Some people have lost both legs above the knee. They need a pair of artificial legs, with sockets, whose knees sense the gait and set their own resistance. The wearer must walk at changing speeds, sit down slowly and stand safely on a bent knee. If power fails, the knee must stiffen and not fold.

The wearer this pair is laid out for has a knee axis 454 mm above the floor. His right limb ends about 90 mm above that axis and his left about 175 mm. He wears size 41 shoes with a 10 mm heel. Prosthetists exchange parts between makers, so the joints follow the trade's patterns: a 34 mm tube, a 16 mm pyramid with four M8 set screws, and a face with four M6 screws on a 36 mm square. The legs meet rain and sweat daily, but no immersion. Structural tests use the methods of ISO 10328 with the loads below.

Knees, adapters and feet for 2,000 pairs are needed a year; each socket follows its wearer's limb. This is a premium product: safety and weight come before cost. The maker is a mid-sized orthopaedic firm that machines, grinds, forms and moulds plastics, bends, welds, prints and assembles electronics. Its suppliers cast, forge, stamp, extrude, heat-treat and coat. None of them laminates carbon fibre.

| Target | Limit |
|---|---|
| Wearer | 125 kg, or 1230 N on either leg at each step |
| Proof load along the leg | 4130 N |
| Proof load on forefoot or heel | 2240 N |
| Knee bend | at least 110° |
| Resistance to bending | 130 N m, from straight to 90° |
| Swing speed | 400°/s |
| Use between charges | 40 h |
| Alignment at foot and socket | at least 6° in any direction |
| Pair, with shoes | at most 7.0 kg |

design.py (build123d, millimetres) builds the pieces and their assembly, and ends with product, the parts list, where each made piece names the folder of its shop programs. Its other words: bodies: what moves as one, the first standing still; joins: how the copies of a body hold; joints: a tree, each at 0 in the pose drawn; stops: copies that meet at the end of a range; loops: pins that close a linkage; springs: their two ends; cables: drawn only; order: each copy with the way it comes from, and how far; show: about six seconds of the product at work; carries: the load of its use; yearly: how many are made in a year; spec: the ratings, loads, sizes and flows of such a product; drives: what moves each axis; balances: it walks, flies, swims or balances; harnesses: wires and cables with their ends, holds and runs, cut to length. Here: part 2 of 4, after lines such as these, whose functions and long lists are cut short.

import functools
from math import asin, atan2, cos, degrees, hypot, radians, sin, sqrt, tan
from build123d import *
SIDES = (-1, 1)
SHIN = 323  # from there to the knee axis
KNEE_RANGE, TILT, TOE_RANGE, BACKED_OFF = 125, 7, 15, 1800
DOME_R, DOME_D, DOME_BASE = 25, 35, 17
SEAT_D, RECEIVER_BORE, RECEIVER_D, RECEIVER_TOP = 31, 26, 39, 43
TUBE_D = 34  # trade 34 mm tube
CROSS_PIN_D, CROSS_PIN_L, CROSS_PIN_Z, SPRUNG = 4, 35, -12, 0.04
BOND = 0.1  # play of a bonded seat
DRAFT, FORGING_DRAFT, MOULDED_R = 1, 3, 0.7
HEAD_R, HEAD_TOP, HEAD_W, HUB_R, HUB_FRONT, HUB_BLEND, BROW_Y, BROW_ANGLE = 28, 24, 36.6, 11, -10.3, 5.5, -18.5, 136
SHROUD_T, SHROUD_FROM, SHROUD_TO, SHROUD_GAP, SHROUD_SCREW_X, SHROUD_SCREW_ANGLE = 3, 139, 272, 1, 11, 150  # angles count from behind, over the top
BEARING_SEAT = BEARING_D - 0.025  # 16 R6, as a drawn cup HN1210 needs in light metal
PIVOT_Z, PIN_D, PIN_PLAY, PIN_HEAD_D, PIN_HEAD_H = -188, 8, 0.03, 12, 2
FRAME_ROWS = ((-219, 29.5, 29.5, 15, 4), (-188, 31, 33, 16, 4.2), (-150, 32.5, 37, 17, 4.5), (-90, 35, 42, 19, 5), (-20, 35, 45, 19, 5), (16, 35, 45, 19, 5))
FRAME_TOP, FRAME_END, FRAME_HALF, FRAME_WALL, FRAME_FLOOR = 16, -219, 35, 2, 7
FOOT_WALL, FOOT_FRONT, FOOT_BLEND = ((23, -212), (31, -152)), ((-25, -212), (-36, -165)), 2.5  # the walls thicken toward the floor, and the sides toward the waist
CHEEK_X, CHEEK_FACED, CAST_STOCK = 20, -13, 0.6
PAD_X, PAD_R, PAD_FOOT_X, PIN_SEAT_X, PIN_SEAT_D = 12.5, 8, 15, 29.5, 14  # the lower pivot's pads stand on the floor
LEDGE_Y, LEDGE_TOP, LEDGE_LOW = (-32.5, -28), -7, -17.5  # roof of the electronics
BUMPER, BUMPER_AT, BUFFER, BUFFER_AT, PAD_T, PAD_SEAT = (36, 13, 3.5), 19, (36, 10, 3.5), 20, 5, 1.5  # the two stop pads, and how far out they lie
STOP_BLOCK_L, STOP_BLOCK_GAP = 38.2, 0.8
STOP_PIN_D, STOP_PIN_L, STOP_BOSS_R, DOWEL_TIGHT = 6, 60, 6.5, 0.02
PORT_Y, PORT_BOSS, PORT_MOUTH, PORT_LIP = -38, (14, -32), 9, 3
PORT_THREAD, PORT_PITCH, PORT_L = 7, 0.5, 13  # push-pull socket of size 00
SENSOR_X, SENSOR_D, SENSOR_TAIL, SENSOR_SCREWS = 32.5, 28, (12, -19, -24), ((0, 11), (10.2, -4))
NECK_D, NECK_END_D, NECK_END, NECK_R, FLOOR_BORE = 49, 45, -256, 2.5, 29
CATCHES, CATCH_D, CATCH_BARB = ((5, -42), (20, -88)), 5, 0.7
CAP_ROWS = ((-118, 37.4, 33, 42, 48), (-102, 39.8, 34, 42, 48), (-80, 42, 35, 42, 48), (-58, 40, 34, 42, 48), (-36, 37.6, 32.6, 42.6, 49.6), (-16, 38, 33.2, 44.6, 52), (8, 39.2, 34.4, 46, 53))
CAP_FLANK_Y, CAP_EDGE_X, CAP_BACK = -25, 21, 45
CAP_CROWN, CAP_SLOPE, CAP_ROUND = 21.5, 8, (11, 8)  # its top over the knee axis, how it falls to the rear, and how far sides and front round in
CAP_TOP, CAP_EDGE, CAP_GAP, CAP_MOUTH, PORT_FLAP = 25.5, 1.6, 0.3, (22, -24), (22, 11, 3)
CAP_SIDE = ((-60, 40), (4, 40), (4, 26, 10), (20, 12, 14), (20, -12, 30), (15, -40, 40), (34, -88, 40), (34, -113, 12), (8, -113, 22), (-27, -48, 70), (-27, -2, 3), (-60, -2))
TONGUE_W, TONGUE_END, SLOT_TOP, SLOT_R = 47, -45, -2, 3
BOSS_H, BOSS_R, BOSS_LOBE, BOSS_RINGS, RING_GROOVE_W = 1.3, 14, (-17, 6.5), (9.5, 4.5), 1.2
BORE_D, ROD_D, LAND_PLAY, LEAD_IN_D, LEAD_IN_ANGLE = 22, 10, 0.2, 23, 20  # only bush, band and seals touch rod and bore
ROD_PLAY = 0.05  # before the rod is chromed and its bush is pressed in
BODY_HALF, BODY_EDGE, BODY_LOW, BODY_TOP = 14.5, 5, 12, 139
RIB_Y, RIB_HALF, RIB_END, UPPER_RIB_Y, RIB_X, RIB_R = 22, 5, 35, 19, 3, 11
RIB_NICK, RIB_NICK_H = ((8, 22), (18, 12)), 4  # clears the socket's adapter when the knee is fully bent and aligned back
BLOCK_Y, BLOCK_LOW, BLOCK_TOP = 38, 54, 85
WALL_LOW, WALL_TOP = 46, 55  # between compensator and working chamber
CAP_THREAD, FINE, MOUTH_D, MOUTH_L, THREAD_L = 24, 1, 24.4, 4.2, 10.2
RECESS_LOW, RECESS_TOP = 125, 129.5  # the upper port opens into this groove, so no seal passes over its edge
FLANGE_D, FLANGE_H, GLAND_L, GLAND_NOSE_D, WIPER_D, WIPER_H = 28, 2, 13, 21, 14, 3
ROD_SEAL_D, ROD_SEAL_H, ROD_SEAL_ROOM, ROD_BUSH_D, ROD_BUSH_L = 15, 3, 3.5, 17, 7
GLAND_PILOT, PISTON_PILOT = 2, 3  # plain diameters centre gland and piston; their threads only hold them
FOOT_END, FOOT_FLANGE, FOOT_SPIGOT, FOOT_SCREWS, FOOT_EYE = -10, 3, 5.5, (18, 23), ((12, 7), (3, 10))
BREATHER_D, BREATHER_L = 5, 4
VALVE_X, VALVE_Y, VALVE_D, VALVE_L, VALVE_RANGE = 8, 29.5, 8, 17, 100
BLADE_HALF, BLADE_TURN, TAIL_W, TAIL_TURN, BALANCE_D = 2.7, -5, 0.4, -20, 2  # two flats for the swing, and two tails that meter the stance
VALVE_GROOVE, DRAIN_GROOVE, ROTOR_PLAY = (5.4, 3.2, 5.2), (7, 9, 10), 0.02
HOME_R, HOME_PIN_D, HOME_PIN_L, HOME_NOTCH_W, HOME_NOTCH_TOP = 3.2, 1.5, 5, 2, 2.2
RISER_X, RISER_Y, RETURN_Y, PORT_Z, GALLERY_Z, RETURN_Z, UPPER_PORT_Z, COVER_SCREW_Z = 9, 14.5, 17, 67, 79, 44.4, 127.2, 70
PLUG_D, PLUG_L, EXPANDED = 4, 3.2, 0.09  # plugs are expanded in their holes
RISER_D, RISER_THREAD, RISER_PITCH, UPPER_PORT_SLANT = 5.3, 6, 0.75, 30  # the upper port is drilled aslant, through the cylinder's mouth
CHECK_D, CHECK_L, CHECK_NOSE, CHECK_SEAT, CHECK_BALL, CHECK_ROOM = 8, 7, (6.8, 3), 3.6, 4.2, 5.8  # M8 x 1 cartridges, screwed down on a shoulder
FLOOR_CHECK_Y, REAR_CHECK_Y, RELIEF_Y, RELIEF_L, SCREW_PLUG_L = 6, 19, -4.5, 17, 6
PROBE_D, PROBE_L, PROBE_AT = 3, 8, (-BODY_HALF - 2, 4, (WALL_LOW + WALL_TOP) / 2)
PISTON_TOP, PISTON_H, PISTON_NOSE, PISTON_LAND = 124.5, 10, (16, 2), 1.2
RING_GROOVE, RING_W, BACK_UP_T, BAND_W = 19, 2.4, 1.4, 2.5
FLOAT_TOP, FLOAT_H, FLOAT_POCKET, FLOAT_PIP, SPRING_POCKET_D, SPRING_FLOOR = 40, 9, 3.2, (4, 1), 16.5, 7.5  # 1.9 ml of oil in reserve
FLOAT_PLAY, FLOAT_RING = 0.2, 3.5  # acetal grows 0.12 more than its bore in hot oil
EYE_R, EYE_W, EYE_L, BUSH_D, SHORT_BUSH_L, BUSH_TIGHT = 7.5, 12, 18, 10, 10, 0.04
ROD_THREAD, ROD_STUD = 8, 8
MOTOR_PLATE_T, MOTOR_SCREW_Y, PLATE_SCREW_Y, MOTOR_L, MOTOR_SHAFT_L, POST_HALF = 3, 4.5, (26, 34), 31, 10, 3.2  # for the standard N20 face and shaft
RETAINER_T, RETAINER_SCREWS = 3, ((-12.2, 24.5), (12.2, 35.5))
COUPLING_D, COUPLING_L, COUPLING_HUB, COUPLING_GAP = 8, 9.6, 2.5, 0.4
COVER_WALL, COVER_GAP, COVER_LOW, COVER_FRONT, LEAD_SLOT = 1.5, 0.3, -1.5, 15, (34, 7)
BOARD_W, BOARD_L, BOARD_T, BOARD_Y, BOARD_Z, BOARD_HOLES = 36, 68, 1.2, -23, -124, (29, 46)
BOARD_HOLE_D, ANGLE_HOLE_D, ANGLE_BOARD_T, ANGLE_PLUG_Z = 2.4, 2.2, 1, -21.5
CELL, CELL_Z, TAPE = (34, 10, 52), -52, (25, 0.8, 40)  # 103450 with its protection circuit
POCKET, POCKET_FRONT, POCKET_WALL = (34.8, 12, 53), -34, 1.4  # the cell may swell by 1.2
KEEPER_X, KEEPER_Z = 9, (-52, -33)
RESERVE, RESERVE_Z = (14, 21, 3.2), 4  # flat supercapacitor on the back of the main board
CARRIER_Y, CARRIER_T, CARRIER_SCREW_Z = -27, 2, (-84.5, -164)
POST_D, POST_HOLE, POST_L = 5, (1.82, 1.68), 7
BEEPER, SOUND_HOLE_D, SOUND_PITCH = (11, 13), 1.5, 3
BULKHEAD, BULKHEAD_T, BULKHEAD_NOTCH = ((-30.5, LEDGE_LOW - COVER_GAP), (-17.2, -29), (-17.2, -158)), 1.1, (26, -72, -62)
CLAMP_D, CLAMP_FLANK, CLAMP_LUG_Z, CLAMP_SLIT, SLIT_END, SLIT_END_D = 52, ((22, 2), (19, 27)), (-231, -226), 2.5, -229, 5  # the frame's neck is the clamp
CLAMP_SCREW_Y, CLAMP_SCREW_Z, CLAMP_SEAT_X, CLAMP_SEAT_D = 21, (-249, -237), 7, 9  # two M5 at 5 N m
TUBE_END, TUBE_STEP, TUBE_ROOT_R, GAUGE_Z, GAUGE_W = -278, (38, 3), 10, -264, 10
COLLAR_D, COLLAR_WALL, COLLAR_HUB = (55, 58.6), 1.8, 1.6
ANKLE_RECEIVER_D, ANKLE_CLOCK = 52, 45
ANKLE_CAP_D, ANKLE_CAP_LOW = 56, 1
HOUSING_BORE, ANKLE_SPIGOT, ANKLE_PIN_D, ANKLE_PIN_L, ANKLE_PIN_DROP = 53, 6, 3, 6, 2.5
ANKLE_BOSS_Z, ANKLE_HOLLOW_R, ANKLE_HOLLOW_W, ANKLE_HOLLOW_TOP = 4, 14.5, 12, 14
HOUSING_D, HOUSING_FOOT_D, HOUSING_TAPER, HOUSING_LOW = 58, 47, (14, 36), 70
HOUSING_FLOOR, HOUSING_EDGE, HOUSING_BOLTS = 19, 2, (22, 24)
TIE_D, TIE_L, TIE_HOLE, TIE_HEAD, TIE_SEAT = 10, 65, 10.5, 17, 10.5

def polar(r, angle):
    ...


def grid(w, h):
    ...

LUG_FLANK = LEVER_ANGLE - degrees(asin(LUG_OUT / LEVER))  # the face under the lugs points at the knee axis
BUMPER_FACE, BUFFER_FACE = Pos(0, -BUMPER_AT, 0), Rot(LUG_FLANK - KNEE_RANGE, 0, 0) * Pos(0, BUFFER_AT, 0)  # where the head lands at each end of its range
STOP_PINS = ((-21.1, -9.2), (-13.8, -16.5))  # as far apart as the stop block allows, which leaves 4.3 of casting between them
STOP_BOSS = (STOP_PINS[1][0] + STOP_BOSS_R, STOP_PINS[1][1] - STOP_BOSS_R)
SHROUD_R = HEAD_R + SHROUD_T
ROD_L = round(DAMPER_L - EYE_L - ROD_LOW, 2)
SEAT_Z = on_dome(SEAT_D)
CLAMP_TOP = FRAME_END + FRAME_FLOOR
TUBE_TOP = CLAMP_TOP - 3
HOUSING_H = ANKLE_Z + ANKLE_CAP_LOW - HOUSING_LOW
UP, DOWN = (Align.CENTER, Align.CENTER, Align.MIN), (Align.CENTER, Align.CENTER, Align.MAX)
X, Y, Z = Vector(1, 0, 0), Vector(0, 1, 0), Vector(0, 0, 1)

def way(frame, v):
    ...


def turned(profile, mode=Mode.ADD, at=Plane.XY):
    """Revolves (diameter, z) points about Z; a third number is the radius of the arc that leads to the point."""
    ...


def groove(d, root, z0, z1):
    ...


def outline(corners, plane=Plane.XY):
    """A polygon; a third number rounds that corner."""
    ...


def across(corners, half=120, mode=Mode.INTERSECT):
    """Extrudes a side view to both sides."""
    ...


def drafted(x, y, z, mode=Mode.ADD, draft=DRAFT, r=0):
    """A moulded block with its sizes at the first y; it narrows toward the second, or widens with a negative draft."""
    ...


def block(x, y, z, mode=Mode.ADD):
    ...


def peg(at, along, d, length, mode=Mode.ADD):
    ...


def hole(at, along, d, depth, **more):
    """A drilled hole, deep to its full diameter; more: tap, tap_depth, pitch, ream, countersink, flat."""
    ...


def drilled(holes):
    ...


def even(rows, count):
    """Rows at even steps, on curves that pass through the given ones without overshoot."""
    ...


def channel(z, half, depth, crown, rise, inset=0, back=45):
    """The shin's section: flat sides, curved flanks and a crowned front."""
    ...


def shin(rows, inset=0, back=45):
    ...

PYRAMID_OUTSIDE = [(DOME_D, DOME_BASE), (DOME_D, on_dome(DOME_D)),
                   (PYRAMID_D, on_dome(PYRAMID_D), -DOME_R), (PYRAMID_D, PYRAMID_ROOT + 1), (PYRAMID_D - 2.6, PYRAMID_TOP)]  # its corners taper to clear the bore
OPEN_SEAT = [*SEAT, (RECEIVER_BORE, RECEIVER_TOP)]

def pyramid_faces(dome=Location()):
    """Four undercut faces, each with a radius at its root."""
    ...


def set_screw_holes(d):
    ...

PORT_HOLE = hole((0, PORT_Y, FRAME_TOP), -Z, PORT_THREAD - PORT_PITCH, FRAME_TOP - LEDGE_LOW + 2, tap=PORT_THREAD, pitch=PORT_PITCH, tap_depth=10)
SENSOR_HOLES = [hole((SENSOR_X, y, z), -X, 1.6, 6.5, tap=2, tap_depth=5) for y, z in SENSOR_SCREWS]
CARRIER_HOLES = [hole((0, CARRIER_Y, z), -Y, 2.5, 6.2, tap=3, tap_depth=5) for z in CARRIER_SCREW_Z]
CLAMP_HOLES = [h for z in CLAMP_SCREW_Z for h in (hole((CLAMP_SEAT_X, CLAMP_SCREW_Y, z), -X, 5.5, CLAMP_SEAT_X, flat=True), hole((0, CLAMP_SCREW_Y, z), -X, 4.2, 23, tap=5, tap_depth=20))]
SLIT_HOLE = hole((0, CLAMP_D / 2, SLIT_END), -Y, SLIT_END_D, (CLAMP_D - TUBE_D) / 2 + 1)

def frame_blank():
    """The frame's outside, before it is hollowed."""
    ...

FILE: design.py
@functools.cache
def frame_room():
    """The hollow, which draws out to the rear, less cheeks, ledge, pads and bosses"""
    (low, high), (toe, brow), (y, z) = FOOT_WALL, FOOT_FRONT, STOP_BOSS
    side = [(*low, FOOT_BLEND), high, (high[0], 20)]
    foot = ((PAD_X, PIVOT_Z), (PAD_X, PIVOT_Z - PAD_R), (PAD_FOOT_X, CLAMP_TOP), (FRAME_HALF, FRAME_END), (FRAME_HALF, PIVOT_Z))
    with BuildPart() as feet:  # they take the damper's force down to the floor, and blend into it behind
        for s in SIDES:
            extrude(outline([(s * x, level) for x, level in foot], Plane.XZ), 60, both=True)
        across(((-60, PIVOT_Z), (PAD_R, PIVOT_Z), (PAD_R, CLAMP_TOP, PAD_R), (60, CLAMP_TOP), (60, FRAME_END), (-60, FRAME_END)))
    with BuildPart() as room:
        add(shin(FRAME_ROWS, FRAME_WALL, 50))
        extrude(outline([*side, *[(-x, *rest) for x, *rest in side[::-1]]], Plane.XZ), 60, both=True, mode=Mode.INTERSECT)
        across(((*toe, FOOT_BLEND), brow, (-60, brow[1] + 50), (-60, 20), (60, 20), (60, CLAMP_TOP)))
        for s in SIDES:
            for x, level, r in ((CHEEK_X - CAST_STOCK, 0, -LEDGE_LOW), (PAD_X, PIVOT_Z, PAD_R)):
                with BuildSketch(Plane.YZ.offset(s * x)):
                    with Locations((-30, level)):
                        SlotCenterToCenter(60, 2 * r)
                extrude(amount=s * 30, mode=Mode.SUBTRACT)
            boss = ((-60, 0), (y, 0), (y, z, STOP_BOSS_R), (-60, z))
            extrude(outline(boss, Plane.YZ.offset(s * (CHEEK_X - CAST_STOCK))), 30, dir=X * s, mode=Mode.SUBTRACT)
        add(feet.part, mode=Mode.SUBTRACT)
        across(((-60, LEDGE_TOP), *zip(LEDGE_Y, (LEDGE_TOP, LEDGE_LOW)), (-60, LEDGE_LOW)), 30, Mode.SUBTRACT)
        block((-PORT_BOSS[0] / 2, PORT_BOSS[0] / 2), (-60, PORT_BOSS[1]), (LEDGE_TOP, 20), Mode.SUBTRACT)
        for level in CARRIER_SCREW_Z:
            peg((0, CARRIER_Y, level), -Y, 8, 30, Mode.SUBTRACT)
    return room.part


def rounded(size, play=0):
    with BuildSketch() as sketch:
        RectangleRounded(size[0] + play, size[1] + play, size[2] + play / 2)
    return sketch.face()


def make_bumper():
    """Straightening stop, polyurethane of 95 Shore A under the head's whole nose"""
    with BuildPart() as bumper:
        extrude(rounded(BUMPER), PAD_T, dir=Z)
    return bumper.part


def make_stop_buffer():
    """Bending stop, polyurethane of 95 Shore A under the head's lugs"""
    with BuildPart() as buffer:
        extrude(rounded(BUFFER), PAD_T, dir=Z)
    return buffer.part


PADS = ((BUMPER_FACE, BUMPER), (BUFFER_FACE, BUFFER))


def stop_block_face():
    """The sector between hub and cover that the head never sweeps, less what the pads stand out."""
    with BuildSketch() as sketch:
        Circle(HEAD_R - STOP_BLOCK_GAP)
        Circle(HUB_R + STOP_BLOCK_GAP, mode=Mode.SUBTRACT)
        with Locations(*[Rot(0, 0, angle) * Pos(0, PAD_SEAT - PAD_T) for angle in (0, LUG_FLANK - KNEE_RANGE)]):
            Rectangle(3 * HEAD_R, 2 * HEAD_R, align=(Align.CENTER, Align.MIN), mode=Mode.SUBTRACT)
    return Plane.YZ * sketch.face()


def make_stop_block():
    """Carries both pads, inside the head's cover"""
    with BuildPart() as stop:
        extrude(stop_block_face(), STOP_BLOCK_L / 2, both=True)
        for face, size in PADS:
            extrude(face * rounded(size, 2 * BOND), PAD_T, dir=way(face, -Z), mode=Mode.SUBTRACT)
        for centre in STOP_PINS:
            cross_bore(STOP_PIN_D, STOP_BLOCK_L, centre)
    return stop.part


def make_frame():
    with BuildPart() as frame:
        add(frame_blank())
        add(frame_room(), mode=Mode.SUBTRACT)
        block((-CHEEK_X, CHEEK_X), (CHEEK_FACED, 30), (-25, 20), Mode.SUBTRACT)
        turned([(TUBE_D + 1, NECK_END), (TUBE_D, NECK_END + 0.5), (TUBE_D, TUBE_TOP), (FLOOR_BORE, TUBE_TOP), (FLOOR_BORE, CLAMP_TOP)], Mode.SUBTRACT)  # for the trade 34 mm tube
        block((-CLAMP_SLIT / 2, CLAMP_SLIT / 2), (0, CLAMP_D), (NECK_END, SLIT_END), Mode.SUBTRACT)
        for z in CLAMP_SCREW_Z:
            peg((CLAMP_SEAT_X, CLAMP_SCREW_Y, z), X, CLAMP_SEAT_D, 20, Mode.SUBTRACT)
        for (y, z), d in (((0, 0), BEARING_SEAT), ((0, PIVOT_Z), PIN_D), *((c, STOP_PIN_D - DOWEL_TIGHT) for c in STOP_PINS), *((c, CATCH_D) for c in CATCHES)):
            peg((-50, y, z), X, d, 100, Mode.SUBTRACT)
        for s in SIDES:
            turned([(BEARING_SEAT, -0.5), (BEARING_SEAT + 1, 0), (SENSOR_D, 0), (SENSOR_D, 9)], Mode.SUBTRACT, Plane((s * SENSOR_X, 0, 0), z_dir=X * s))
            turned([(PIN_D, -0.5), (PIN_D + 1, 0), (PIN_SEAT_D, 0), (PIN_SEAT_D, 9)], Mode.SUBTRACT, Plane((s * PIN_SEAT_X, 0, PIVOT_Z), z_dir=X * s))
        block((-40, -PIN_SEAT_X), (-30, 0), (PIVOT_Z - PIN_SEAT_D / 2, PIVOT_Z + PIN_SEAT_D / 2), Mode.SUBTRACT)  # the lower pin's clip slides in from the front
        with BuildSketch(Plane.YZ.offset(SENSOR_X - 5)):  # window for the angle sensor's plug
            with Locations((0, sum(SENSOR_TAIL[1:]) / 2)):
                SlotCenterToCenter(SENSOR_TAIL[1] - SENSOR_TAIL[2], SENSOR_TAIL[0], rotation=90)
        extrude(amount=12, mode=Mode.SUBTRACT)
        block((SENSOR_X, 40), (-SENSOR_TAIL[0] / 2, SENSOR_TAIL[0] / 2), (SENSOR_TAIL[1], 0), Mode.SUBTRACT)
        drilled([*SENSOR_HOLES, PORT_HOLE, *CARRIER_HOLES, *CLAMP_HOLES, SLIT_HOLE])
    return frame.part


def cap_room():
    """Room for the frame, the head and the charging plug."""
    half, front = CAP_MOUTH
    with BuildPart() as room:
        extrude(Face(channel(*FRAME_ROWS[-1], -CAP_GAP, 50)), 140, dir=-Z)
        with BuildSketch(Plane.YZ):  # behind, the roof comes down round the cheeks
            with Locations((0, FRAME_TOP / 2)):
                Rectangle(60, FRAME_TOP, align=Align.MIN)
            Circle(FRAME_TOP + CAP_GAP, mode=Mode.SUBTRACT)
        extrude(amount=50, both=True, mode=Mode.SUBTRACT)
        extrude(outline(((-half, 40), (-half, front, 5), (half, front, 5), (half, 40))), CAP_TOP + 4, dir=Z)
        with BuildSketch(Plane.YZ):  # the lip lies close on the head's cover
            Circle(SHROUD_R + SHROUD_GAP)
            Rectangle(2 * SHROUD_R, CAP_TOP - 1, align=(Align.MAX, Align.MIN), mode=Mode.INTERSECT)
        extrude(amount=CHEEK_X, both=True)
        turned([(11, 0), (11, CAP_TOP - PORT_LIP), (PORT_MOUTH, CAP_TOP - PORT_LIP), (PORT_MOUTH, CAP_TOP)], at=Plane((0, PORT_Y, 0)))
    return room.part


def flap_recess():
    """The port's flap lies flush in the cap's top."""
    with BuildPart() as recess:
        extrude(Pos(0, PORT_Y, CAP_TOP) * rounded(PORT_FLAP, 1), 20, dir=Z, taper=-DRAFT)
    return recess.part


def cap_section(z, half, flank, edge, depth, turn=0):
    """Straight sides that flow round the flanks into the crowned tongue; turn leads it over the rounded top, from 0 to 90 degrees."""
    keep, rise = polar(1, turn)
    side = [(half, CAP_BACK), (half, 2 * CAP_BACK / 3), (half, CAP_BACK / 3), (half, 0), (half - (half - flank) / 4, CAP_FLANK_Y / 2), (flank, CAP_FLANK_Y),
            (0.62 * flank + 0.38 * CAP_EDGE_X, (CAP_FLANK_Y - edge) / 2), (CAP_EDGE_X, -edge), (0.54 * CAP_EDGE_X, 0.24 * (depth - edge) - depth)]
    wide, deep = (1 - r * (1 - keep) / full for r, full in zip(CAP_ROUND, (half, CAP_BACK + depth)))
    plan = [(x * wide, CAP_BACK + (y - CAP_BACK) * deep) for x, y in (*side, (0, -depth), *[(-x, y) for x, y in side[::-1]])]
    points = [Vector(x, y, z + rise * (CAP_CROWN - y * tan(radians(CAP_SLOPE)) - z)) for x, y in plan]
    return Wire([Edge.make_spline(points, parameters=list(range(len(points)))), Edge.make_line(points[-1], points[0])])


@functools.cache
def cap_body():
    return Solid.make_loft([*[cap_section(*row) for row in even(CAP_ROWS, 20)], *[cap_section(*CAP_ROWS[-1], turn) for turn in (18, 34, 48, 61, 73, 85)]])


def tongue_face():
    """Front view of the tongue, under the band from which it hangs."""
    half, root = TONGUE_W / 2, SLOT_TOP - SLOT_R
    with BuildSketch(Plane.XZ.offset(32)) as sketch:
        with BuildLine():
            EllipticalCenterArc((0, root), half, root - TONGUE_END, start_angle=180, arc_size=180)
            for s in SIDES:
                RadiusArc((s * half, root), (s * (half + SLOT_R), SLOT_TOP), s * SLOT_R)
            Polyline((half + SLOT_R, SLOT_TOP), (0, 10), (-half - SLOT_R, SLOT_TOP))
        make_face()
    return sketch.sketch


@functools.cache
def cap_outside():
    """The cap before it is hollowed."""
    reach, r = BOSS_LOBE
    with BuildPart() as panels:
        across(CAP_SIDE, 50, Mode.ADD)
        extrude(tongue_face(), 28, dir=-Y)
    with BuildSketch(Plane.YZ) as boss:  # pivot boss with its lobe and rings
        Circle(BOSS_R)
        SlotCenterPoint((reach / 2, 0), (reach, 0), 2 * r)
        fillet([v for v in boss.vertices() if v.X < 0 and abs(hypot(v.X, v.Y) - BOSS_R) < 0.01], 6)
        for ring in BOSS_RINGS:
            Circle(ring, mode=Mode.SUBTRACT)
            Circle(ring - RING_GROOVE_W)
    bosses = []
    for s in SIDES:
        with BuildPart() as raised:
            extrude(boss.sketch.moved(Pos(s * 30, 0, 0)), 15, dir=X * s)
            add(cap_body().moved(Pos(s * BOSS_H, 0, 0)), mode=Mode.INTERSECT)
        bosses.append(raised.part)
    with BuildPart() as cap:
        add(cap_body())
        add(panels.part, mode=Mode.INTERSECT)
        skin = [cap.faces().sort_by(SortBy.AREA)[-1], cap.faces().sort_by(Axis.Z)[-1]]
        fillet([e for a, b in (skin, skin[::-1]) for e in a.edges() if e not in b.edges()], CAP_EDGE)
        add(bosses)
    return cap.part


def make_knee_cap():
    """Knee pad with a tongue in front and a wing down each side, waisted and then full; it snaps over the frame from above."""
    with BuildPart() as catch:  # square above, a ramp below
        peg((0, 0, CATCH_BARB), -Z, CATCH_D - 0.2, CATCH_BARB + CAP_GAP + 0.5)
        extrude(outline(((0, CATCH_BARB), (-CATCH_D / 2, CATCH_BARB), (-CATCH_D / 2, -CAP_GAP)), Plane.XZ), CATCH_D, both=True, mode=Mode.SUBTRACT)
    with BuildPart() as cap:
        add(cap_outside())
        add([cap_room(), flap_recess()], mode=Mode.SUBTRACT)
        block((-30, 30), (-60, 0), (CAP_TOP + 2, 40), Mode.SUBTRACT)  # a small flat, on which the gate is cut off
        for s in SIDES:
            with Locations(*[Plane((s * FRAME_HALF, y, z), Z, X * -s) for y, z in CATCHES]):
                add(catch.part)
    return cap.part


def make_port_cap():
    with BuildPart() as cap:
        with BuildSketch():
            RectangleRounded(*PORT_FLAP)
        extrude(amount=1.2)
        across(((-3, 1.2), (-5.5, 0.8), (-7.5, 3.4), (-6.5, 4.1)), 4, Mode.ADD)  # lifting tab
        turned([(PORT_MOUTH - 1, -PORT_LIP - 2), (PORT_MOUTH + 1, -PORT_LIP - 0.4), (PORT_MOUTH + 1, -PORT_LIP), (PORT_MOUTH, -PORT_LIP), (PORT_MOUTH, 0)])
    return cap.part


# ---- Damper
LEAD_IN_L = (LEAD_IN_D - BORE_D) / 2 / tan(radians(LEAD_IN_ANGLE))
UPPER_BORE = [(MOUTH_D + 1, BODY_TOP), (MOUTH_D, BODY_TOP - 0.5), *groove(MOUTH_D, CAP_THREAD, BODY_TOP - MOUTH_L, RECESS_TOP), (MOUTH_D, RECESS_LOW),
              (LEAD_IN_D, RECESS_LOW), (BORE_D, RECESS_LOW - LEAD_IN_L), (BORE_D, WALL_TOP)]
LOWER_BORE = [(LEAD_IN_D, BODY_LOW), (BORE_D, BODY_LOW + LEAD_IN_L), (BORE_D, WALL_LOW)]


def cartridge_seat(at, along, depth):
    return hole(at, along, CHECK_D - FINE, depth, tap=CHECK_D, pitch=FINE, tap_depth=depth - 1.5, flat=True)


# Oil ways. Bending: lower chamber, left valve, gallery, rear check valve, right riser, upper chamber.
# Straightening: upper chamber, right riser, right valve, gallery, middle riser, compensator, floor check valve, lower chamber.
# Overload: lower chamber, relief valve, compensator.
CHECK_FLOOR = WALL_TOP - CHECK_L
FLOOR_SEATS = [cartridge_seat((0, y, WALL_TOP), -Z, CHECK_L) for y in (FLOOR_CHECK_Y, RELIEF_Y)]
FLOOR_HOLES = [hole((0, y, WALL_LOW), Z, PLUG_D, CHECK_FLOOR - WALL_LOW + 1) for y in (FLOOR_CHECK_Y, RELIEF_Y)]
REAR_PLUGS = [hole(at, -Y, PLUG_D, PLUG_L) for at in (*[(s * VALVE_X, BLOCK_Y, PORT_Z) for s in SIDES], (0, RIB_Y, RETURN_Z))]
REAR_HOLES = [*REAR_PLUGS, hole((-VALVE_X, BLOCK_Y, PORT_Z), -Y, 3, BLOCK_Y - 5), hole((VALVE_X, BLOCK_Y, PORT_Z), -Y, 3, BLOCK_Y - RISER_Y),
              hole((0, RIB_Y, RETURN_Z), -Y, 3, RIB_Y - 9),
              cartridge_seat((VALVE_X, BLOCK_Y, GALLERY_Z), -Y, BLOCK_Y - REAR_CHECK_Y), hole((VALVE_X, REAR_CHECK_Y, GALLERY_Z), -Y, CHECK_SEAT, REAR_CHECK_Y - RISER_Y),
              hole((0, BLOCK_Y, GALLERY_Z), -Y, 4.2, BLOCK_Y - RETURN_Y, tap=5, tap_depth=6.3), hole((0, BLOCK_Y, COVER_SCREW_Z), -Y, 2.5, 9, tap=3, tap_depth=7.5)]
RISERS = [hole((RISER_X, RISER_Y, BODY_TOP), -Z, RISER_D, BODY_TOP - PORT_Z, tap=RISER_THREAD, pitch=RISER_PITCH, tap_depth=SCREW_PLUG_L + 1.5),
          hole((0, RETURN_Y, RIB_END), Z, PLUG_D, GALLERY_Z - RIB_END + 2.5)]
TO_RISER = Vector(RISER_X, RISER_Y).normalized()
UPPER_PORT_WAY = TO_RISER * cos(radians(UPPER_PORT_SLANT)) - Z * sin(radians(UPPER_PORT_SLANT))
UPPER_PORT = hole(TO_RISER * MOUTH_D / 2 + Z * UPPER_PORT_Z - UPPER_PORT_WAY * 1.5, UPPER_PORT_WAY, 3, 7)
FOOT_HOLES = [hole((x, y, BODY_LOW), Z, 2.5, 9.5, tap=3, tap_depth=8) for x, y in grid(*FOOT_SCREWS)]
PROBE_HOLE = hole(PROBE_AT, X, PROBE_D + BOND, PROBE_L)
GALLERY = hole((-BODY_HALF, VALVE_Y, GALLERY_Z), X, PLUG_D, BODY_HALF + VALVE_X)
VALVE_HOLES = [*[hole((s * VALVE_X, VALVE_Y, BLOCK_LOW), Z, 3.5, GALLERY_Z - BLOCK_LOW) for s in SIDES],
               *[hole((s * VALVE_X, VALVE_Y, BLOCK_LOW), Z, VALVE_D - 0.2, VALVE_L + 1.5, ream=VALVE_D, countersink=VALVE_D + 1) for s in SIDES],
               *[hole((0, y, BLOCK_LOW), Z, 2.05, 8.5, tap=2.5, tap_depth=7) for y in PLATE_SCREW_Y],
               *[hole((x, y, BLOCK_LOW), Z, 1.6, 7, tap=2, tap_depth=6) for x, y in RETAINER_SCREWS]]
PLUGGED = [*REAR_PLUGS, GALLERY, RISERS[1]]
RELIEFS = [((-40, BLOCK_TOP), (RIB_X, BLOCK_TOP, RIB_R), (RIB_X, 160), (-40, 160)),
           *[((s * 40, BLOCK_LOW), (s * RIB_HALF, BLOCK_LOW, RIB_R), (s * RIB_HALF, -10), (s * 40, -10)) for s in SIDES]]


def make_damper_body():
    with BuildPart() as body:
        extrude(outline(((-BODY_HALF, -BODY_HALF, BODY_EDGE), (BODY_HALF, -BODY_HALF, BODY_EDGE), (BODY_HALF, RIB_Y), (-BODY_HALF, RIB_Y)), Plane.XY.offset(BODY_LOW)), BODY_TOP - BODY_LOW, dir=Z)
        block((-BODY_HALF, BODY_HALF), (RIB_Y, BLOCK_Y), (BLOCK_LOW, BLOCK_TOP))
        for corners in RELIEFS:
            extrude(outline(corners, Plane.XZ.offset(-BODY_HALF)), 30, dir=Y, mode=Mode.SUBTRACT)
        block((-20, 20), (UPPER_RIB_Y, BLOCK_Y), (BLOCK_TOP, BODY_TOP), Mode.SUBTRACT)
        block((-20, 20), (BODY_HALF, BLOCK_Y), (BODY_LOW, RIB_END), Mode.SUBTRACT)
        extrude(outline((*RIB_NICK, (20, RIB_Y)), Plane.XY.offset(BODY_TOP)), RIB_NICK_H, dir=-Z, mode=Mode.SUBTRACT)
        turned(UPPER_BORE, Mode.SUBTRACT)
        turned(LOWER_BORE, Mode.SUBTRACT)
        drilled([*REAR_HOLES, *RISERS, UPPER_PORT, GALLERY, *VALVE_HOLES, *FLOOR_SEATS, *FLOOR_HOLES, *FOOT_HOLES, PROBE_HOLE])
    return body.part


WIPER_Z, ROD_BUSH_TOP = FLANGE_H - WIPER_H, ROD_BUSH_L - GLAND_L
ROD_SEAL_TOP = ROD_BUSH_TOP + ROD_SEAL_ROOM
GLAND_OUTSIDE = [(GLAND_NOSE_D - 1, -GLAND_L), (GLAND_NOSE_D, 0.5 - GLAND_L), (GLAND_NOSE_D, -THREAD_L), (CAP_THREAD - 1.6, -THREAD_L), (CAP_THREAD, 0.8 - THREAD_L),
                 (CAP_THREAD, -MOUTH_L), (BORE_D, -MOUTH_L), (BORE_D, -GLAND_PILOT),
                 (MOUTH_D - PIN_PLAY, -GLAND_PILOT), (MOUTH_D - PIN_PLAY, 0), (FLANGE_D, 0), (FLANGE_D, FLANGE_H - 0.5), (FLANGE_D - 1, FLANGE_H)]

GLAND_INSIDE = [(ROD_BUSH_D + 0.6, -GLAND_L), (ROD_BUSH_D, 0.3 - GLAND_L), (ROD_BUSH_D, ROD_BUSH_TOP), (ROD_SEAL_D + 0.5, ROD_BUSH_TOP), (ROD_SEAL_D, ROD_BUSH_TOP + 0.5),
                (ROD_SEAL_D, ROD_SEAL_TOP), (ROD_D + LAND_PLAY, ROD_SEAL_TOP), (ROD_D + LAND_PLAY, WIPER_Z), (WIPER_D, WIPER_Z), (WIPER_D, FLANGE_H - 0.3), (WIPER_D + 0.6, FLANGE_H)]
GLAND_HOLES = [hole((s * 10.2, 0, FLANGE_H), -Z, 2.5, 1.4) for s in SIDES]  # for a pin spanner


def make_gland():
    with BuildPart() as gland:
        turned(GLAND_OUTSIDE)
        turned(GLAND_INSIDE, Mode.SUBTRACT)
        drilled(GLAND_HOLES)
    return gland.part


ROD_BUSH_OUTSIDE = [(ROD_BUSH_D - 0.5, 0), (ROD_BUSH_D + BUSH_TIGHT, 0.3), (ROD_BUSH_D + BUSH_TIGHT, ROD_BUSH_L - 0.5), (ROD_BUSH_D - 0.5, ROD_BUSH_L)]
ROD_BUSH_INSIDE = [(ROD_D + 0.6, 0), (ROD_D, 0.3), (ROD_D, ROD_BUSH_L - 0.3), (ROD_D + 0.6, ROD_BUSH_L)]


def make_rod_bush():
    """Guides the rod on the oil's side of the seal, and shuts the seal's groove."""
    with BuildPart() as bush:
        turned(ROD_BUSH_OUTSIDE)
        turned(ROD_BUSH_INSIDE, Mode.SUBTRACT)
    return bush.part


def make_rod_seal():
    """U-cup, with its lips toward the oil."""
    with BuildPart() as seal:
        turned([(ROD_SEAL_D + 0.5, -ROD_SEAL_H), (ROD_SEAL_D, -1), (ROD_SEAL_D, 0)])
        turned([(ROD_D - 0.5, -ROD_SEAL_H), (ROD_D, -1), (ROD_D, 0)], Mode.SUBTRACT)
        with Locations((0, 0, -ROD_SEAL_H)):
            add(make_ring(ROD_D + 1.5, ROD_SEAL_D - 1.5, ROD_SEAL_H / 2), mode=Mode.SUBTRACT)
    return seal.part


FOOT_SHOULDER, FOOT_TOP, FOOT_SPIGOT_D = BODY_LOW - FOOT_FLANGE, BODY_LOW + FOOT_SPIGOT, BORE_D - 0.1
FOOT_CORNERS = [(x, y, BODY_EDGE) for x, y in ((-BODY_HALF, -BODY_HALF), (BODY_HALF, -BODY_HALF), (BODY_HALF, BODY_HALF), (-BODY_HALF, BODY_HALF))]
EYE_CORNERS = [(i * x, j * y) for i, j in ((1, 1), (-1, 1), (-1, -1), (1, -1)) for x, y in FOOT_EYE[::i * j]]
VENTS = [hole((0, 0, FOOT_END), Z, 3.4, SPRING_FLOOR - FOOT_END + 1),  # between the bushes; it also passes the M3 screw that sets the floating piston
         hole((0, 0, FOOT_END), Z, 4.2, 9, tap=BREATHER_D, tap_depth=7.5)]


def cross_bore(d, width, centre=(0, 0)):
    turned([(d + 0.8, -width / 2), (d, 0.4 - width / 2), (d, width / 2 - 0.4), (d + 0.8, width / 2)], Mode.SUBTRACT, Plane((0, *centre), Y, X))


def make_bottom_cap():
    """A spigot centres it, and four screws set its pivot square to the valve block. Only air lies over it."""
    with BuildPart() as cap:
        extrude(outline(EYE_CORNERS, Plane.XY.offset(FOOT_END)), FOOT_SHOULDER - FOOT_END, dir=Z)
        extrude(outline(FOOT_CORNERS, Plane.XY.offset(FOOT_SHOULDER)), FOOT_FLANGE, dir=Z)
        peg((0, 0, BODY_LOW), Z, FOOT_SPIGOT_D, FOOT_SPIGOT)
        turned([(SPRING_POCKET_D, SPRING_FLOOR), (SPRING_POCKET_D, FOOT_TOP - 0.5), (SPRING_POCKET_D + 1, FOOT_TOP)], Mode.SUBTRACT)
        for x, y in grid(*FOOT_SCREWS):
            peg((x, y, FOOT_SHOULDER), Z, 3.2, FOOT_FLANGE, Mode.SUBTRACT)
        cross_bore(BUSH_D, 2 * EYE_W)
        drilled(VENTS)
    return cap.part


def make_breather():
    with BuildPart() as breather:
        with BuildSketch():
            RegularPolygon(4, 6, major_radius=False)
        extrude(amount=3.5)
        turned([(BREATHER_D - 1, -BREATHER_L), (BREATHER_D, 0.5 - BREATHER_L), (BREATHER_D, 0)])
        peg((0, 0, 2.5), -Z, 2.5, BREATHER_L + 3, Mode.SUBTRACT)
        peg((0, -5, 1.7), Y, 1.5, 10, Mode.SUBTRACT)
    return breather.part


def rod_outside(d=ROD_D - ROD_PLAY):
    stud = [(ROD_THREAD - 1.6, -ROD_STUD), (ROD_THREAD, 0.8 - ROD_STUD), (ROD_THREAD, -2), (ROD_THREAD - 1.4, -2), (ROD_THREAD - 1.4, 0), (9.4, 0), (d, d - 9.4)]
    return stud + [(across_, ROD_L - z) for across_, z in stud[::-1]]


def make_piston_rod():
    with BuildPart() as rod:
        turned(rod_outside())
    return rod.part


def piston_land(height, play, *grooves):
    """Each groove is its lower edge and its width."""
    d = BORE_D - play
    return [(d - 0.8, -height), (d, 0.4 - height), *[p for z, width in grooves for p in groove(d, RING_GROOVE, z, z + width)], (d, -0.4), (d - 0.8, 0)]


PISTON_L = PISTON_H + PISTON_NOSE[1]
BAND_Z, RING_Z = PISTON_LAND - PISTON_H, -PISTON_LAND - BACK_UP_T - RING_W
PISTON_OUTSIDE = [(PISTON_NOSE[0] - 2, -PISTON_L), (PISTON_NOSE[0], 1 - PISTON_L), (PISTON_NOSE[0], -PISTON_H), *piston_land(PISTON_H, LAND_PLAY, (BAND_Z, BAND_W), (RING_Z, RING_W + BACK_UP_T))]
PISTON_INSIDE = [(ROD_D, -PISTON_PILOT), (ROD_D, -0.3), (ROD_D + 0.6, 0)]
FLOAT_OUTSIDE = [*piston_land(FLOAT_H, FLOAT_PLAY, (-FLOAT_RING - RING_W / 2, RING_W)), (FLOAT_PIP[0], 0), FLOAT_PIP]  # the pip stops it with its seal short of the return port
FLOAT_HOLE = hole((0, 0, FLOAT_POCKET - FLOAT_H), Z, 2.5, 4.5, tap=3, tap_depth=3.7)


def make_piston():
    with BuildPart() as piston:
        turned(PISTON_OUTSIDE)
        turned(PISTON_INSIDE, Mode.SUBTRACT)
        peg((0, 0, 0), -Z, ROD_THREAD, PISTON_L, Mode.SUBTRACT)
    return piston.part


def make_floating_piston():
    with BuildPart() as piston:
        turned(FLOAT_OUTSIDE)
        peg((0, 0, -FLOAT_H), Z, SPRING_POCKET_D, FLOAT_POCKET, Mode.SUBTRACT)
        drilled([FLOAT_HOLE])
    return piston.part


EYE_HOLE = hole((0, 0, -EYE_L), Z, ROD_THREAD - FINE, ROD_STUD + 3, tap=ROD_THREAD, pitch=FINE, tap_depth=ROD_STUD + 1.5, flat=True)  # ends 2 short of the bush


def eye_face():
    with BuildSketch() as sketch:
        with BuildLine():
            ThreePointArc((-EYE_R, 0), (0, EYE_R), (EYE_R, 0))
            Polyline((EYE_R, 0), (EYE_W / 2 + 0.5, -EYE_L), (-EYE_W / 2 - 0.5, -EYE_L), (-EYE_R, 0))
        make_face()
    return Plane.YZ * sketch.face()


def make_rod_eye():
    with BuildPart() as eye:
        extrude(eye_face(), EYE_W / 2, both=True)
        cross_bore(BUSH_D, EYE_W)
        drilled([EYE_HOLE])
    return eye.part


ROTOR_D, ROTOR_LOW, MOTOR_SHAFT_D, MOTOR_FLAT = VALVE_D - ROTOR_PLAY, 0.3, 3, 1
STEM_D, COUPLING_TOP = MOTOR_SHAFT_D - PIN_PLAY, -RETAINER_T - COUPLING_GAP  # from the valve block's underside
STEM_END, MOTOR_FACE = COUPLING_TOP - COUPLING_HUB, COUPLING_TOP - COUPLING_L + COUPLING_HUB - MOTOR_SHAFT_L
COUPLING_SCREW_Z = (-COUPLING_HUB / 2, COUPLING_HUB / 2 - COUPLING_L)
BALANCE_HOLE = hole((*polar(VALVE_D / 2 + 0.5, BLADE_TURN), PORT_Z - BLOCK_LOW), (*polar(-1, BLADE_TURN), 0), BALANCE_D, VALVE_D + 1)
HOME_SLACK = degrees((HOME_NOTCH_W - HOME_PIN_D - SPRUNG) / 2 / HOME_R)
HOME_NOTCH = [polar(HOME_R, -a) for a in (HOME_SLACK, VALVE_RANGE / 2, VALVE_RANGE - HOME_SLACK)]


def rotor_outside(d=ROTOR_D):
    return [(STEM_D - 0.6, STEM_END), (STEM_D, STEM_END + 0.3), (STEM_D, ROTOR_LOW), (d, ROTOR_LOW), *groove(d, *VALVE_GROOVE), *groove(d, *DRAIN_GROOVE), (d, VALVE_L - (d - 7.4) / 2), (7.4, VALVE_L)]


def flatted(d):
    """Section of the gear motor's shaft."""
    with BuildSketch() as sketch:
        Circle(d / 2)
        with Locations((0, MOTOR_FLAT)):
            Rectangle(d, d, align=(Align.CENTER, Align.MIN), mode=Mode.SUBTRACT)
    return sketch.face()


def make_valve_rotor():
    """A blade that turns between two equal ports. Its cross hole gives both the same pressure, so the oil doesn't press it sideways,
    and the notch in its foot meets a pin at each end of its range."""
    with BuildPart() as rotor:
        turned(rotor_outside())
        for turn, low, height in ((BLADE_TURN, DRAIN_GROOVE[1], VALVE_L), (TAIL_TURN, PORT_Z - BLOCK_LOW - TAIL_W / 2, TAIL_W)):
            with Locations((0, 0, low)), PolarLocations(BLADE_HALF, 2, turn + 90):
                Box(VALVE_D, VALVE_D, height, align=(Align.MIN, Align.CENTER, Align.MIN), mode=Mode.SUBTRACT)
        with BuildSketch():
            SlotArc(Edge.make_three_point_arc(*HOME_NOTCH), HOME_NOTCH_W)
        extrude(amount=HOME_NOTCH_TOP, dir=Z, mode=Mode.SUBTRACT)
        block((-STEM_D, STEM_D), (MOTOR_FLAT, STEM_D), (STEM_END, COUPLING_TOP), Mode.SUBTRACT)
        drilled([BALANCE_HOLE])
    return rotor.part


def make_coupling():
    """Oldham coupling: it floats by 0.5 and passes only torque."""
    with BuildPart() as coupling:
        turned([(COUPLING_D, -COUPLING_L), *groove(COUPLING_D, COUPLING_D - 0.4, COUPLING_HUB - COUPLING_L, -COUPLING_HUB), (COUPLING_D, 0)])
        for z in COUPLING_SCREW_Z:
            peg((0, 0, z - COUPLING_HUB / 2), Z, MOTOR_SHAFT_D, COUPLING_HUB, Mode.SUBTRACT)
            peg((0, 0, z), Y, 2, COUPLING_D, Mode.SUBTRACT)
    return coupling.part


MOTOR_PLATE_CORNERS = [(x, y, 2) for x, y in ((-BODY_HALF, RIB_Y + 0.3), (BODY_HALF, RIB_Y + 0.3), (BODY_HALF, BLOCK_Y - 0.2), (-BODY_HALF, BLOCK_Y - 0.2))]
MOTOR_SCREWS = [(x, VALVE_Y + y) for x, y in grid(2 * VALVE_X, 2 * MOTOR_SCREW_Y)]
VALVE_AXES, PLATE_SCREWS = [(s * VALVE_X, VALVE_Y) for s in SIDES], [(0, y) for y in PLATE_SCREW_Y]
POST_H = -MOTOR_FACE - RETAINER_T
RETAINER_DRILLS = ((VALVE_AXES, 3.3), (PLATE_SCREWS, 2.9), (RETAINER_SCREWS, 2.2), ([(x + HOME_R, y) for x, y in VALVE_AXES], HOME_PIN_D))
MOTOR_PLATE_DRILLS = ((VALVE_AXES, 4.1), (PLATE_SCREWS, 2.9), (MOTOR_SCREWS, 1.8))


def make_valve_retainer():
    """Keeps both rotors and their seals in the block while the motors are off, and carries their stop pins."""
    with BuildPart() as retainer:
        extrude(outline(MOTOR_PLATE_CORNERS), RETAINER_T, dir=Z)
        for points, d in RETAINER_DRILLS:
            with Locations(*points):
                Hole(d / 2)
    return retainer.part


def make_motor_plate():
    """Both motors on a flange, with a post that stands between the couplings."""
    with BuildPart() as plate:
        extrude(outline(MOTOR_PLATE_CORNERS), POST_H, dir=Z)
        for s in SIDES:
            block((s * POST_HALF, s * 20), (0, 50), (MOTOR_PLATE_T, POST_H), Mode.SUBTRACT)
        for points, d in MOTOR_PLATE_DRILLS:
            with Locations(*points):
                Hole(d / 2)
    return plate.part


def cartridge():
    turned([(CHECK_NOSE[0], 0), CHECK_NOSE, (CHECK_D, CHECK_NOSE[1] + 0.6), (CHECK_D, CHECK_L)])


def make_check_valve(lifts):
    """The ball lies on its seat, and lifts away from the nose (1) or toward it (-1)."""
    inlet = Plane((0, 0, 0 if lifts > 0 else CHECK_L), z_dir=Z * lifts)
    with BuildPart() as valve:
        cartridge()
        turned([(CHECK_SEAT, 0), (CHECK_SEAT, 1.5), (CHECK_ROOM, 2), (CHECK_ROOM, CHECK_L)], Mode.SUBTRACT, inlet)
        with Locations(inlet.offset(2.5)):
            Sphere(CHECK_BALL / 2)
    return valve.part


def make_relief_valve():
    with BuildPart() as valve:
        cartridge()
        with BuildSketch(Plane.XY.offset(CHECK_L)):
            RegularPolygon(3, 6, major_radius=False)
        extrude(amount=RELIEF_L - CHECK_L)
        drilled([hole((0, 0, 0), Z, 3, 2), hole((0, 0, RELIEF_L), -Z, 1.5, 2)])
    return valve.part


def make_valve_motor():
    with BuildPart() as motor:
        Box(10, 12, 9, align=DOWN)  # gear head
        with BuildSketch(Plane.XY.offset(-9)):
            Circle(6)
            Rectangle(10, 12, mode=Mode.INTERSECT)
        extrude(amount=-15)
        block((-5, 5), (-6, 6), (-MOTOR_L, -24))  # encoder
        Cylinder(2, 0.7, align=UP)
        peg((0, 0, 1), -Z, MOTOR_SHAFT_D + 0.06, 7, Mode.SUBTRACT)
        for s in SIDES:
            peg((0, s * MOTOR_SCREW_Y, 0), -Z, 1.6, 2.6, Mode.SUBTRACT)
    return motor.part


def make_motor_shaft():
    with BuildPart() as shaft:
        peg((0, 0, -6), Z, MOTOR_SHAFT_D, 8)
        extrude(flatted(MOTOR_SHAFT_D), MOTOR_SHAFT_L, dir=Z)
    return shaft.part


MOTOR_LEAD_Z = BLOCK_LOW + MOTOR_FACE - MOTOR_L + 3.5


@functools.cache
def servo_cover_blank():
    half = BODY_HALF + MOULDED_R + COVER_WALL
    with BuildPart() as blank:
        drafted((-half, half), (BLOCK_Y + COVER_WALL, COVER_FRONT), (COVER_LOW, BLOCK_TOP + MOULDED_R + COVER_WALL), draft=-DRAFT)
        fillet([e for e in blank.edges() if e.center().Y > COVER_FRONT + 1], 2)
    return blank.part


@functools.cache
def servo_cover_room():
    """The hollow, the mouth for the cylinder, a slot for each motor's lead, and the holes for two screws."""
    half, (length, width) = BODY_HALF + MOULDED_R, LEAD_SLOT
    with BuildPart() as room:
        drafted((-half, half), (BLOCK_Y, 0), (COVER_LOW + COVER_WALL, BLOCK_TOP + MOULDED_R), draft=-DRAFT)
        fillet([e for e in room.edges() if e.center().Y > 1], MOULDED_R)
        drafted((-50, 50), (RIB_Y + COVER_GAP, 0), (BLOCK_TOP - 1, 130), draft=-3 * DRAFT)
        end, mouth = width / 2, width / 2 + length * tan(radians(3 * DRAFT))
        across(((0, MOTOR_LEAD_Z - mouth), (length, MOTOR_LEAD_Z - end, 2), (length, MOTOR_LEAD_Z + end, 2), (0, MOTOR_LEAD_Z + mouth)), mode=Mode.ADD)
        peg((0, BLOCK_Y, COVER_SCREW_Z), Y, 3.4, 3)
        peg((0, BLOCK_Y, GALLERY_Z), Y, 10.4, 3)
    return room.part


def make_servo_cover():
    with BuildPart() as cover:
        add(servo_cover_blank())
        add(servo_cover_room(), mode=Mode.SUBTRACT)
    return cover.part


def make_spring(size):
    return make_ring(size["outer"] - 2 * size["wire"], size["outer"], size["fitted_length"])


# ---- Electronics
def board_face():
    return outline([(x * BOARD_W / 2, y * BOARD_L / 2, 1) for x, y in ((-1, -1), (1, -1), (1, 1), (-1, 1))])


def make_main_board():
    with BuildPart() as board:
        extrude(board_face(), BOARD_T, dir=Z)
        with Locations(*grid(*BOARD_HOLES)):
            Hole(BOARD_HOLE_D / 2)
    return board.part


def angle_board_face():
    with BuildSketch() as sketch:
        Circle(SENSOR_D / 2 - 0.4)
        with Locations((0, SENSOR_TAIL[1])):
            RectangleRounded(SENSOR_TAIL[0] - 3, 17, 2)
        fillet([v for v in sketch.vertices() if -15 < v.Y < -10], 1)
    return sketch.face()


def make_angle_board():
    with BuildPart() as board:
        extrude(angle_board_face(), ANGLE_BOARD_T, dir=Z)
        with Locations(*[(-y, z) for y, z in SENSOR_SCREWS]):
            Hole(ANGLE_HOLE_D / 2)
    return board.part


CELL_Y, POCKET_BACK, POCKET_SIDE = POCKET_FRONT + TAPE[1] + CELL[1] / 2, POCKET_FRONT + POCKET[1], POCKET[0] / 2 + POCKET_WALL
POCKET_Z, CARRIER_FACE = (CELL_Z - POCKET[2] / 2, CELL_Z + POCKET[2] / 2), CARRIER_Y + CARRIER_T


def trough(wall=0):
    with Locations((0, CARRIER_FACE, BOARD_Z + RESERVE_Z)):
        Box(RESERVE[0] + 3 + 2 * wall, CARRIER_FACE - BOARD_Y + RESERVE[2] + 0.5 + wall, RESERVE[1] + 9 + 2 * wall, align=(Align.CENTER, Align.MAX, Align.CENTER))


@functools.cache
def carrier_room():
    """All that opens to the rear: the cell's pocket with a slot for its lead, the trough, and the screw holes."""
    with BuildPart() as room:
        drafted((-POCKET[0] / 2, POCKET[0] / 2), (POCKET_FRONT, POCKET_BACK), POCKET_Z, draft=-DRAFT / 2)
        trough()
        fillet([e for e in room.edges() if e.center().Y < CARRIER_FACE - 0.1], MOULDED_R)
        drafted((-10, -4), (CARRIER_FACE - 0.8, POCKET_BACK), (POCKET_Z[0] - 5, CELL_Z), draft=-3 * DRAFT)
        for x, z in grid(*BOARD_HOLES):
            turned(list(zip(POST_HOLE, (0, POST_L))), at=Plane((x, BOARD_Y, BOARD_Z + z), z_dir=-Y))
        for z in CARRIER_SCREW_Z:
            peg((0, CARRIER_Y, z), Y, 3.4, CARRIER_T)
    return room.part


def make_carrier():
    """A pocket for the cell over a plate with four posts for the board and a trough for its capacitor."""
    low = CARRIER_SCREW_Z[1] - 5
    with BuildPart() as carrier:
        for y in (POCKET_FRONT - POCKET_WALL, POCKET_BACK):
            drafted((-POCKET_SIDE, POCKET_SIDE), (CARRIER_FACE, y), (POCKET_Z[0] - POCKET_WALL, POCKET_Z[1] + POCKET_WALL), draft=DRAFT / 2)
        fillet(carrier.edges().filter_by(Axis.Z).group_by(Axis.Y)[0], 2)
        extrude(outline(((-16, CELL_Z), (16, CELL_Z), (16, low + 16, 5), (6, low, 4), (-6, low, 4), (-16, low + 16, 5)), Plane.XZ.offset(-CARRIER_Y)), CARRIER_T, dir=Y)
        block((-30, 30), (POCKET_BACK - 2, 0), (POCKET_Z[1] - 1, 0), Mode.SUBTRACT)  # clears the cover's slope
        trough(POCKET_WALL)
        for x, z in grid(*BOARD_HOLES):
            turned([(POST_D - 0.1, 0), (POST_D, BOARD_Y - CARRIER_FACE), (POST_D - 0.2, POST_L)], at=Plane((x, BOARD_Y, BOARD_Z + z), z_dir=-Y))
        fillet(carrier.edges().sort_by_distance((0, CARRIER_Y, POCKET_Z[0] - POCKET_WALL))[0], MOULDED_R)
        add(carrier_room(), mode=Mode.SUBTRACT)
    return carrier.part


BOARD_SCREWS, BULKHEAD_SCREWS = ([(x, BOARD_Z + z) for x, z in grid(*BOARD_HOLES) if x * z * s > 0] for s in SIDES)
BULKHEAD_BACK = BULKHEAD[-1][0] + BULKHEAD_T


def bulkhead_back():
    """Side view of the cover's rear face, from its foot up."""
    top, hip, foot = BULKHEAD
    slope = atan2(hip[0] - top[0], top[1] - hip[1])
    return [(BULKHEAD_BACK, foot[1]), (BULKHEAD_BACK, hip[1] + BULKHEAD_T * tan(slope / 2)), (top[0] + BULKHEAD_T / cos(slope), top[1])]


def make_electronics_cover():
    """Shuts cell and board into the front of the shin, from wall to wall. It sheds water to the rear, and the room drains at its foot."""
    notch, *levels = BULKHEAD_NOTCH
    with BuildPart() as cover:
        add(shin(FRAME_ROWS, FRAME_WALL + COVER_GAP))
        across([*BULKHEAD, *bulkhead_back()])
        for s in SIDES:
            block((s * (CHEEK_X - CAST_STOCK - COVER_GAP), s * 40), (-40, 0), (STOP_BOSS[1] - COVER_GAP, 0), Mode.SUBTRACT)
            drafted((s * KEEPER_X, s * (KEEPER_X + BULKHEAD_T)), (BULKHEAD[-1][0], POCKET_BACK + COVER_GAP), KEEPER_Z, draft=DRAFT / 2)  # keeps the cell in if its tape lets go
        block((notch, 40), (-40, 0), levels, Mode.SUBTRACT)  # the angle lead
        for x, z in grid(SOUND_PITCH, SOUND_PITCH):
            peg((BEEPER[0] + x, BULKHEAD_BACK, BOARD_Z + BEEPER[1] + z), -Y, SOUND_HOLE_D, BULKHEAD_T, Mode.SUBTRACT)
        for x, z in BULKHEAD_SCREWS:
            turned([(4.8, 0), (4.6, BULKHEAD_BACK - BOARD_Y - BOARD_T)], at=Plane((x, BULKHEAD_BACK, z), z_dir=-Y))
            peg((x, BULKHEAD_BACK, z), -Y, BOARD_HOLE_D, 10, Mode.SUBTRACT)
    return cover.part


def make_cell():
    with BuildPart() as cell:
        Box(*CELL)
        fillet(cell.edges().filter_by(Axis.Z), 2)
    return cell.part


def make_cell_tape():
    with BuildPart() as tape:
        Box(*TAPE)
    return tape.part


def make_port():
    """Four contacts side by side behind a key, so that none meets another's pin."""
    with BuildPart() as port:
        turned([(5.5, -PORT_L), (5.5, -8), (PORT_THREAD, -8), (PORT_THREAD, 0), (8, 0), (8, 1)])
        peg((0, 0, 1), -Z, 5, 8, Mode.SUBTRACT)
        block((-0.5, 0.5), (0, 3), (-3, 1), Mode.SUBTRACT)
        for x, y in grid(1.4, 1.4):
            peg((x, y, 1), -Z, 0.6, 11, Mode.SUBTRACT)
    return port.part


# ---- Tube adapter
TUBE_SHOULDER, TUBE_L = SHIN + TUBE_END, SHIN + TUBE_TOP  # from the foot's dome
TUBE_ROOT_L = sqrt(TUBE_ROOT_R**2 - (TUBE_ROOT_R - (TUBE_STEP[0] - TUBE_D) / 2) ** 2)  # the root's radius runs out below the gauges
TUBE_OUTSIDE = [(ANKLE_RECEIVER_D - 4, SEAT_Z), (ANKLE_RECEIVER_D, SEAT_Z + 2), (ANKLE_RECEIVER_D, TUBE_SHOULDER - 0.5), (ANKLE_RECEIVER_D - 1, TUBE_SHOULDER),
                (TUBE_STEP[0] - 0.04, TUBE_SHOULDER), (TUBE_STEP[0] - 0.04, TUBE_SHOULDER + TUBE_STEP[1]), (TUBE_D - 0.04, TUBE_SHOULDER + TUBE_STEP[1] + TUBE_ROOT_L, TUBE_ROOT_R),
                (TUBE_D - 0.04, TUBE_L - 0.5), (TUBE_D - 1, TUBE_L)]
TUBE_INSIDE = [*OPEN_SEAT, (RECEIVER_BORE, TUBE_L)]  # the receiver's bore runs right through
TUBE_HOLE = hole((*polar(TUBE_D / 2, -ANKLE_CLOCK), SHIN + GAUGE_Z), (*polar(-1, -ANKLE_CLOCK), 0), 7, (TUBE_D - RECEIVER_BORE) / 2 + 2)  # at the side, where walking bends it least


def make_sensor_tube():
    """Turned in one with its receiver: a bonded spigot would reach under the gauges"""
    with BuildPart() as tube:
        turned(TUBE_OUTSIDE)
        turned(TUBE_INSIDE, Mode.SUBTRACT)
        drilled([TUBE_HOLE, *set_screw_holes(ANKLE_RECEIVER_D)])
    return tube.part


COLLAR_TOP, COLLAR_BORE, COLLAR_FLOOR = FRAME_END - 0.4, TUBE_STEP[0] + 0.3, COLLAR_D[0] - 2 * COLLAR_WALL + 0.4
COLLAR_OUTSIDE = [(COLLAR_D[0] - 2, TUBE_END), (COLLAR_D[0], TUBE_END + 1), (COLLAR_D[1], COLLAR_TOP)]
COLLAR_INSIDE = [(COLLAR_BORE + 1, TUBE_END), (COLLAR_BORE, TUBE_END + 0.5), (COLLAR_BORE, TUBE_END + COLLAR_HUB), (COLLAR_FLOOR - 2, TUBE_END + COLLAR_HUB),
                 (COLLAR_FLOOR, TUBE_END + COLLAR_HUB + 1, -1), (COLLAR_D[1] - 2 * COLLAR_WALL, COLLAR_TOP)]


@functools.cache
def collar_window():
    """Way to the clamp screws"""
    with BuildPart() as window:
        with BuildSketch(Plane.YZ.offset(CLAMP_SEAT_X - 2)):
            with Locations((CLAMP_SCREW_Y + 5, sum(CLAMP_SCREW_Z) / 2)):
                RectangleRounded(20, CLAMP_SCREW_Z[1] - CLAMP_SCREW_Z[0] + 10, 5)
        extrude(amount=55, taper=-DRAFT)
    return window.part


def make_collar():
    """Guards the strain gauges and hides the clamp. It slides on over the finished gauges, and the clamp screws' heads keep it from turning."""
    with BuildPart() as collar:
        turned(COLLAR_OUTSIDE)
        turned(COLLAR_INSIDE, Mode.SUBTRACT)
        add(collar_window(), mode=Mode.SUBTRACT)
    return collar.part


# ---- Foot
ANKLE_CAP_END, ANKLE_SPIGOT_D = ANKLE_CAP_LOW - ANKLE_SPIGOT, HOUSING_BORE - 0.1
ANKLE_CAP_OUTSIDE = [(ANKLE_SPIGOT_D - 1.2, ANKLE_CAP_END), (ANKLE_SPIGOT_D, ANKLE_CAP_END + 0.6), (ANKLE_SPIGOT_D, ANKLE_CAP_LOW),
                     (ANKLE_CAP_D + 1, ANKLE_CAP_LOW), (ANKLE_CAP_D + 1, ANKLE_CAP_LOW + 3), (DOME_D + 1, DOME_BASE, -20), *PYRAMID_OUTSIDE[1:]]
ANKLE_CAP_INSIDE = [(47, ANKLE_CAP_END), (47, ANKLE_BOSS_Z - 2), (43, ANKLE_BOSS_Z, -2)]
TIE_THREAD = hole((0, 0, ANKLE_BOSS_Z), Z, 8.5, 14.5, tap=TIE_D, tap_depth=12)  # ends under the pyramid's root
ANKLE_PIN_HOLE = hole((0, HOUSING_BORE / 2, ANKLE_CAP_LOW - ANKLE_PIN_DROP), -Y, ANKLE_PIN_D, ANKLE_PIN_L)


def make_ankle_cap():
    with BuildPart() as cap:
        turned(ANKLE_CAP_OUTSIDE)
        turned(ANKLE_CAP_INSIDE, Mode.SUBTRACT)
        with BuildSketch(Plane.XZ) as hollow:  # round the tie bolt's boss
            SlotCenterPoint((ANKLE_HOLLOW_R, ANKLE_BOSS_Z), (ANKLE_HOLLOW_R, ANKLE_HOLLOW_TOP - ANKLE_HOLLOW_W / 2), ANKLE_HOLLOW_W)
        revolve(hollow.sketch, Axis.Z, mode=Mode.SUBTRACT)
        pyramid_faces(Rot(0, 0, ANKLE_CLOCK))
        drilled([TIE_THREAD, ANKLE_PIN_HOLE])
    return cap.part


HOUSING_OUTSIDE = [(HOUSING_FOOT_D - 2 * HOUSING_EDGE, 0), (HOUSING_FOOT_D, HOUSING_EDGE, -HOUSING_EDGE), (HOUSING_FOOT_D, HOUSING_TAPER[0]), (HOUSING_D, HOUSING_TAPER[1]),
                   (HOUSING_D, HOUSING_H - 0.4), (HOUSING_D - 0.8, HOUSING_H)]  # the keel bends over a round edge
HOUSING_INSIDE = [(HOUSING_FOOT_D - 5, HOUSING_FLOOR), (HOUSING_BORE, HOUSING_TAPER[1]), (HOUSING_BORE, HOUSING_H)]
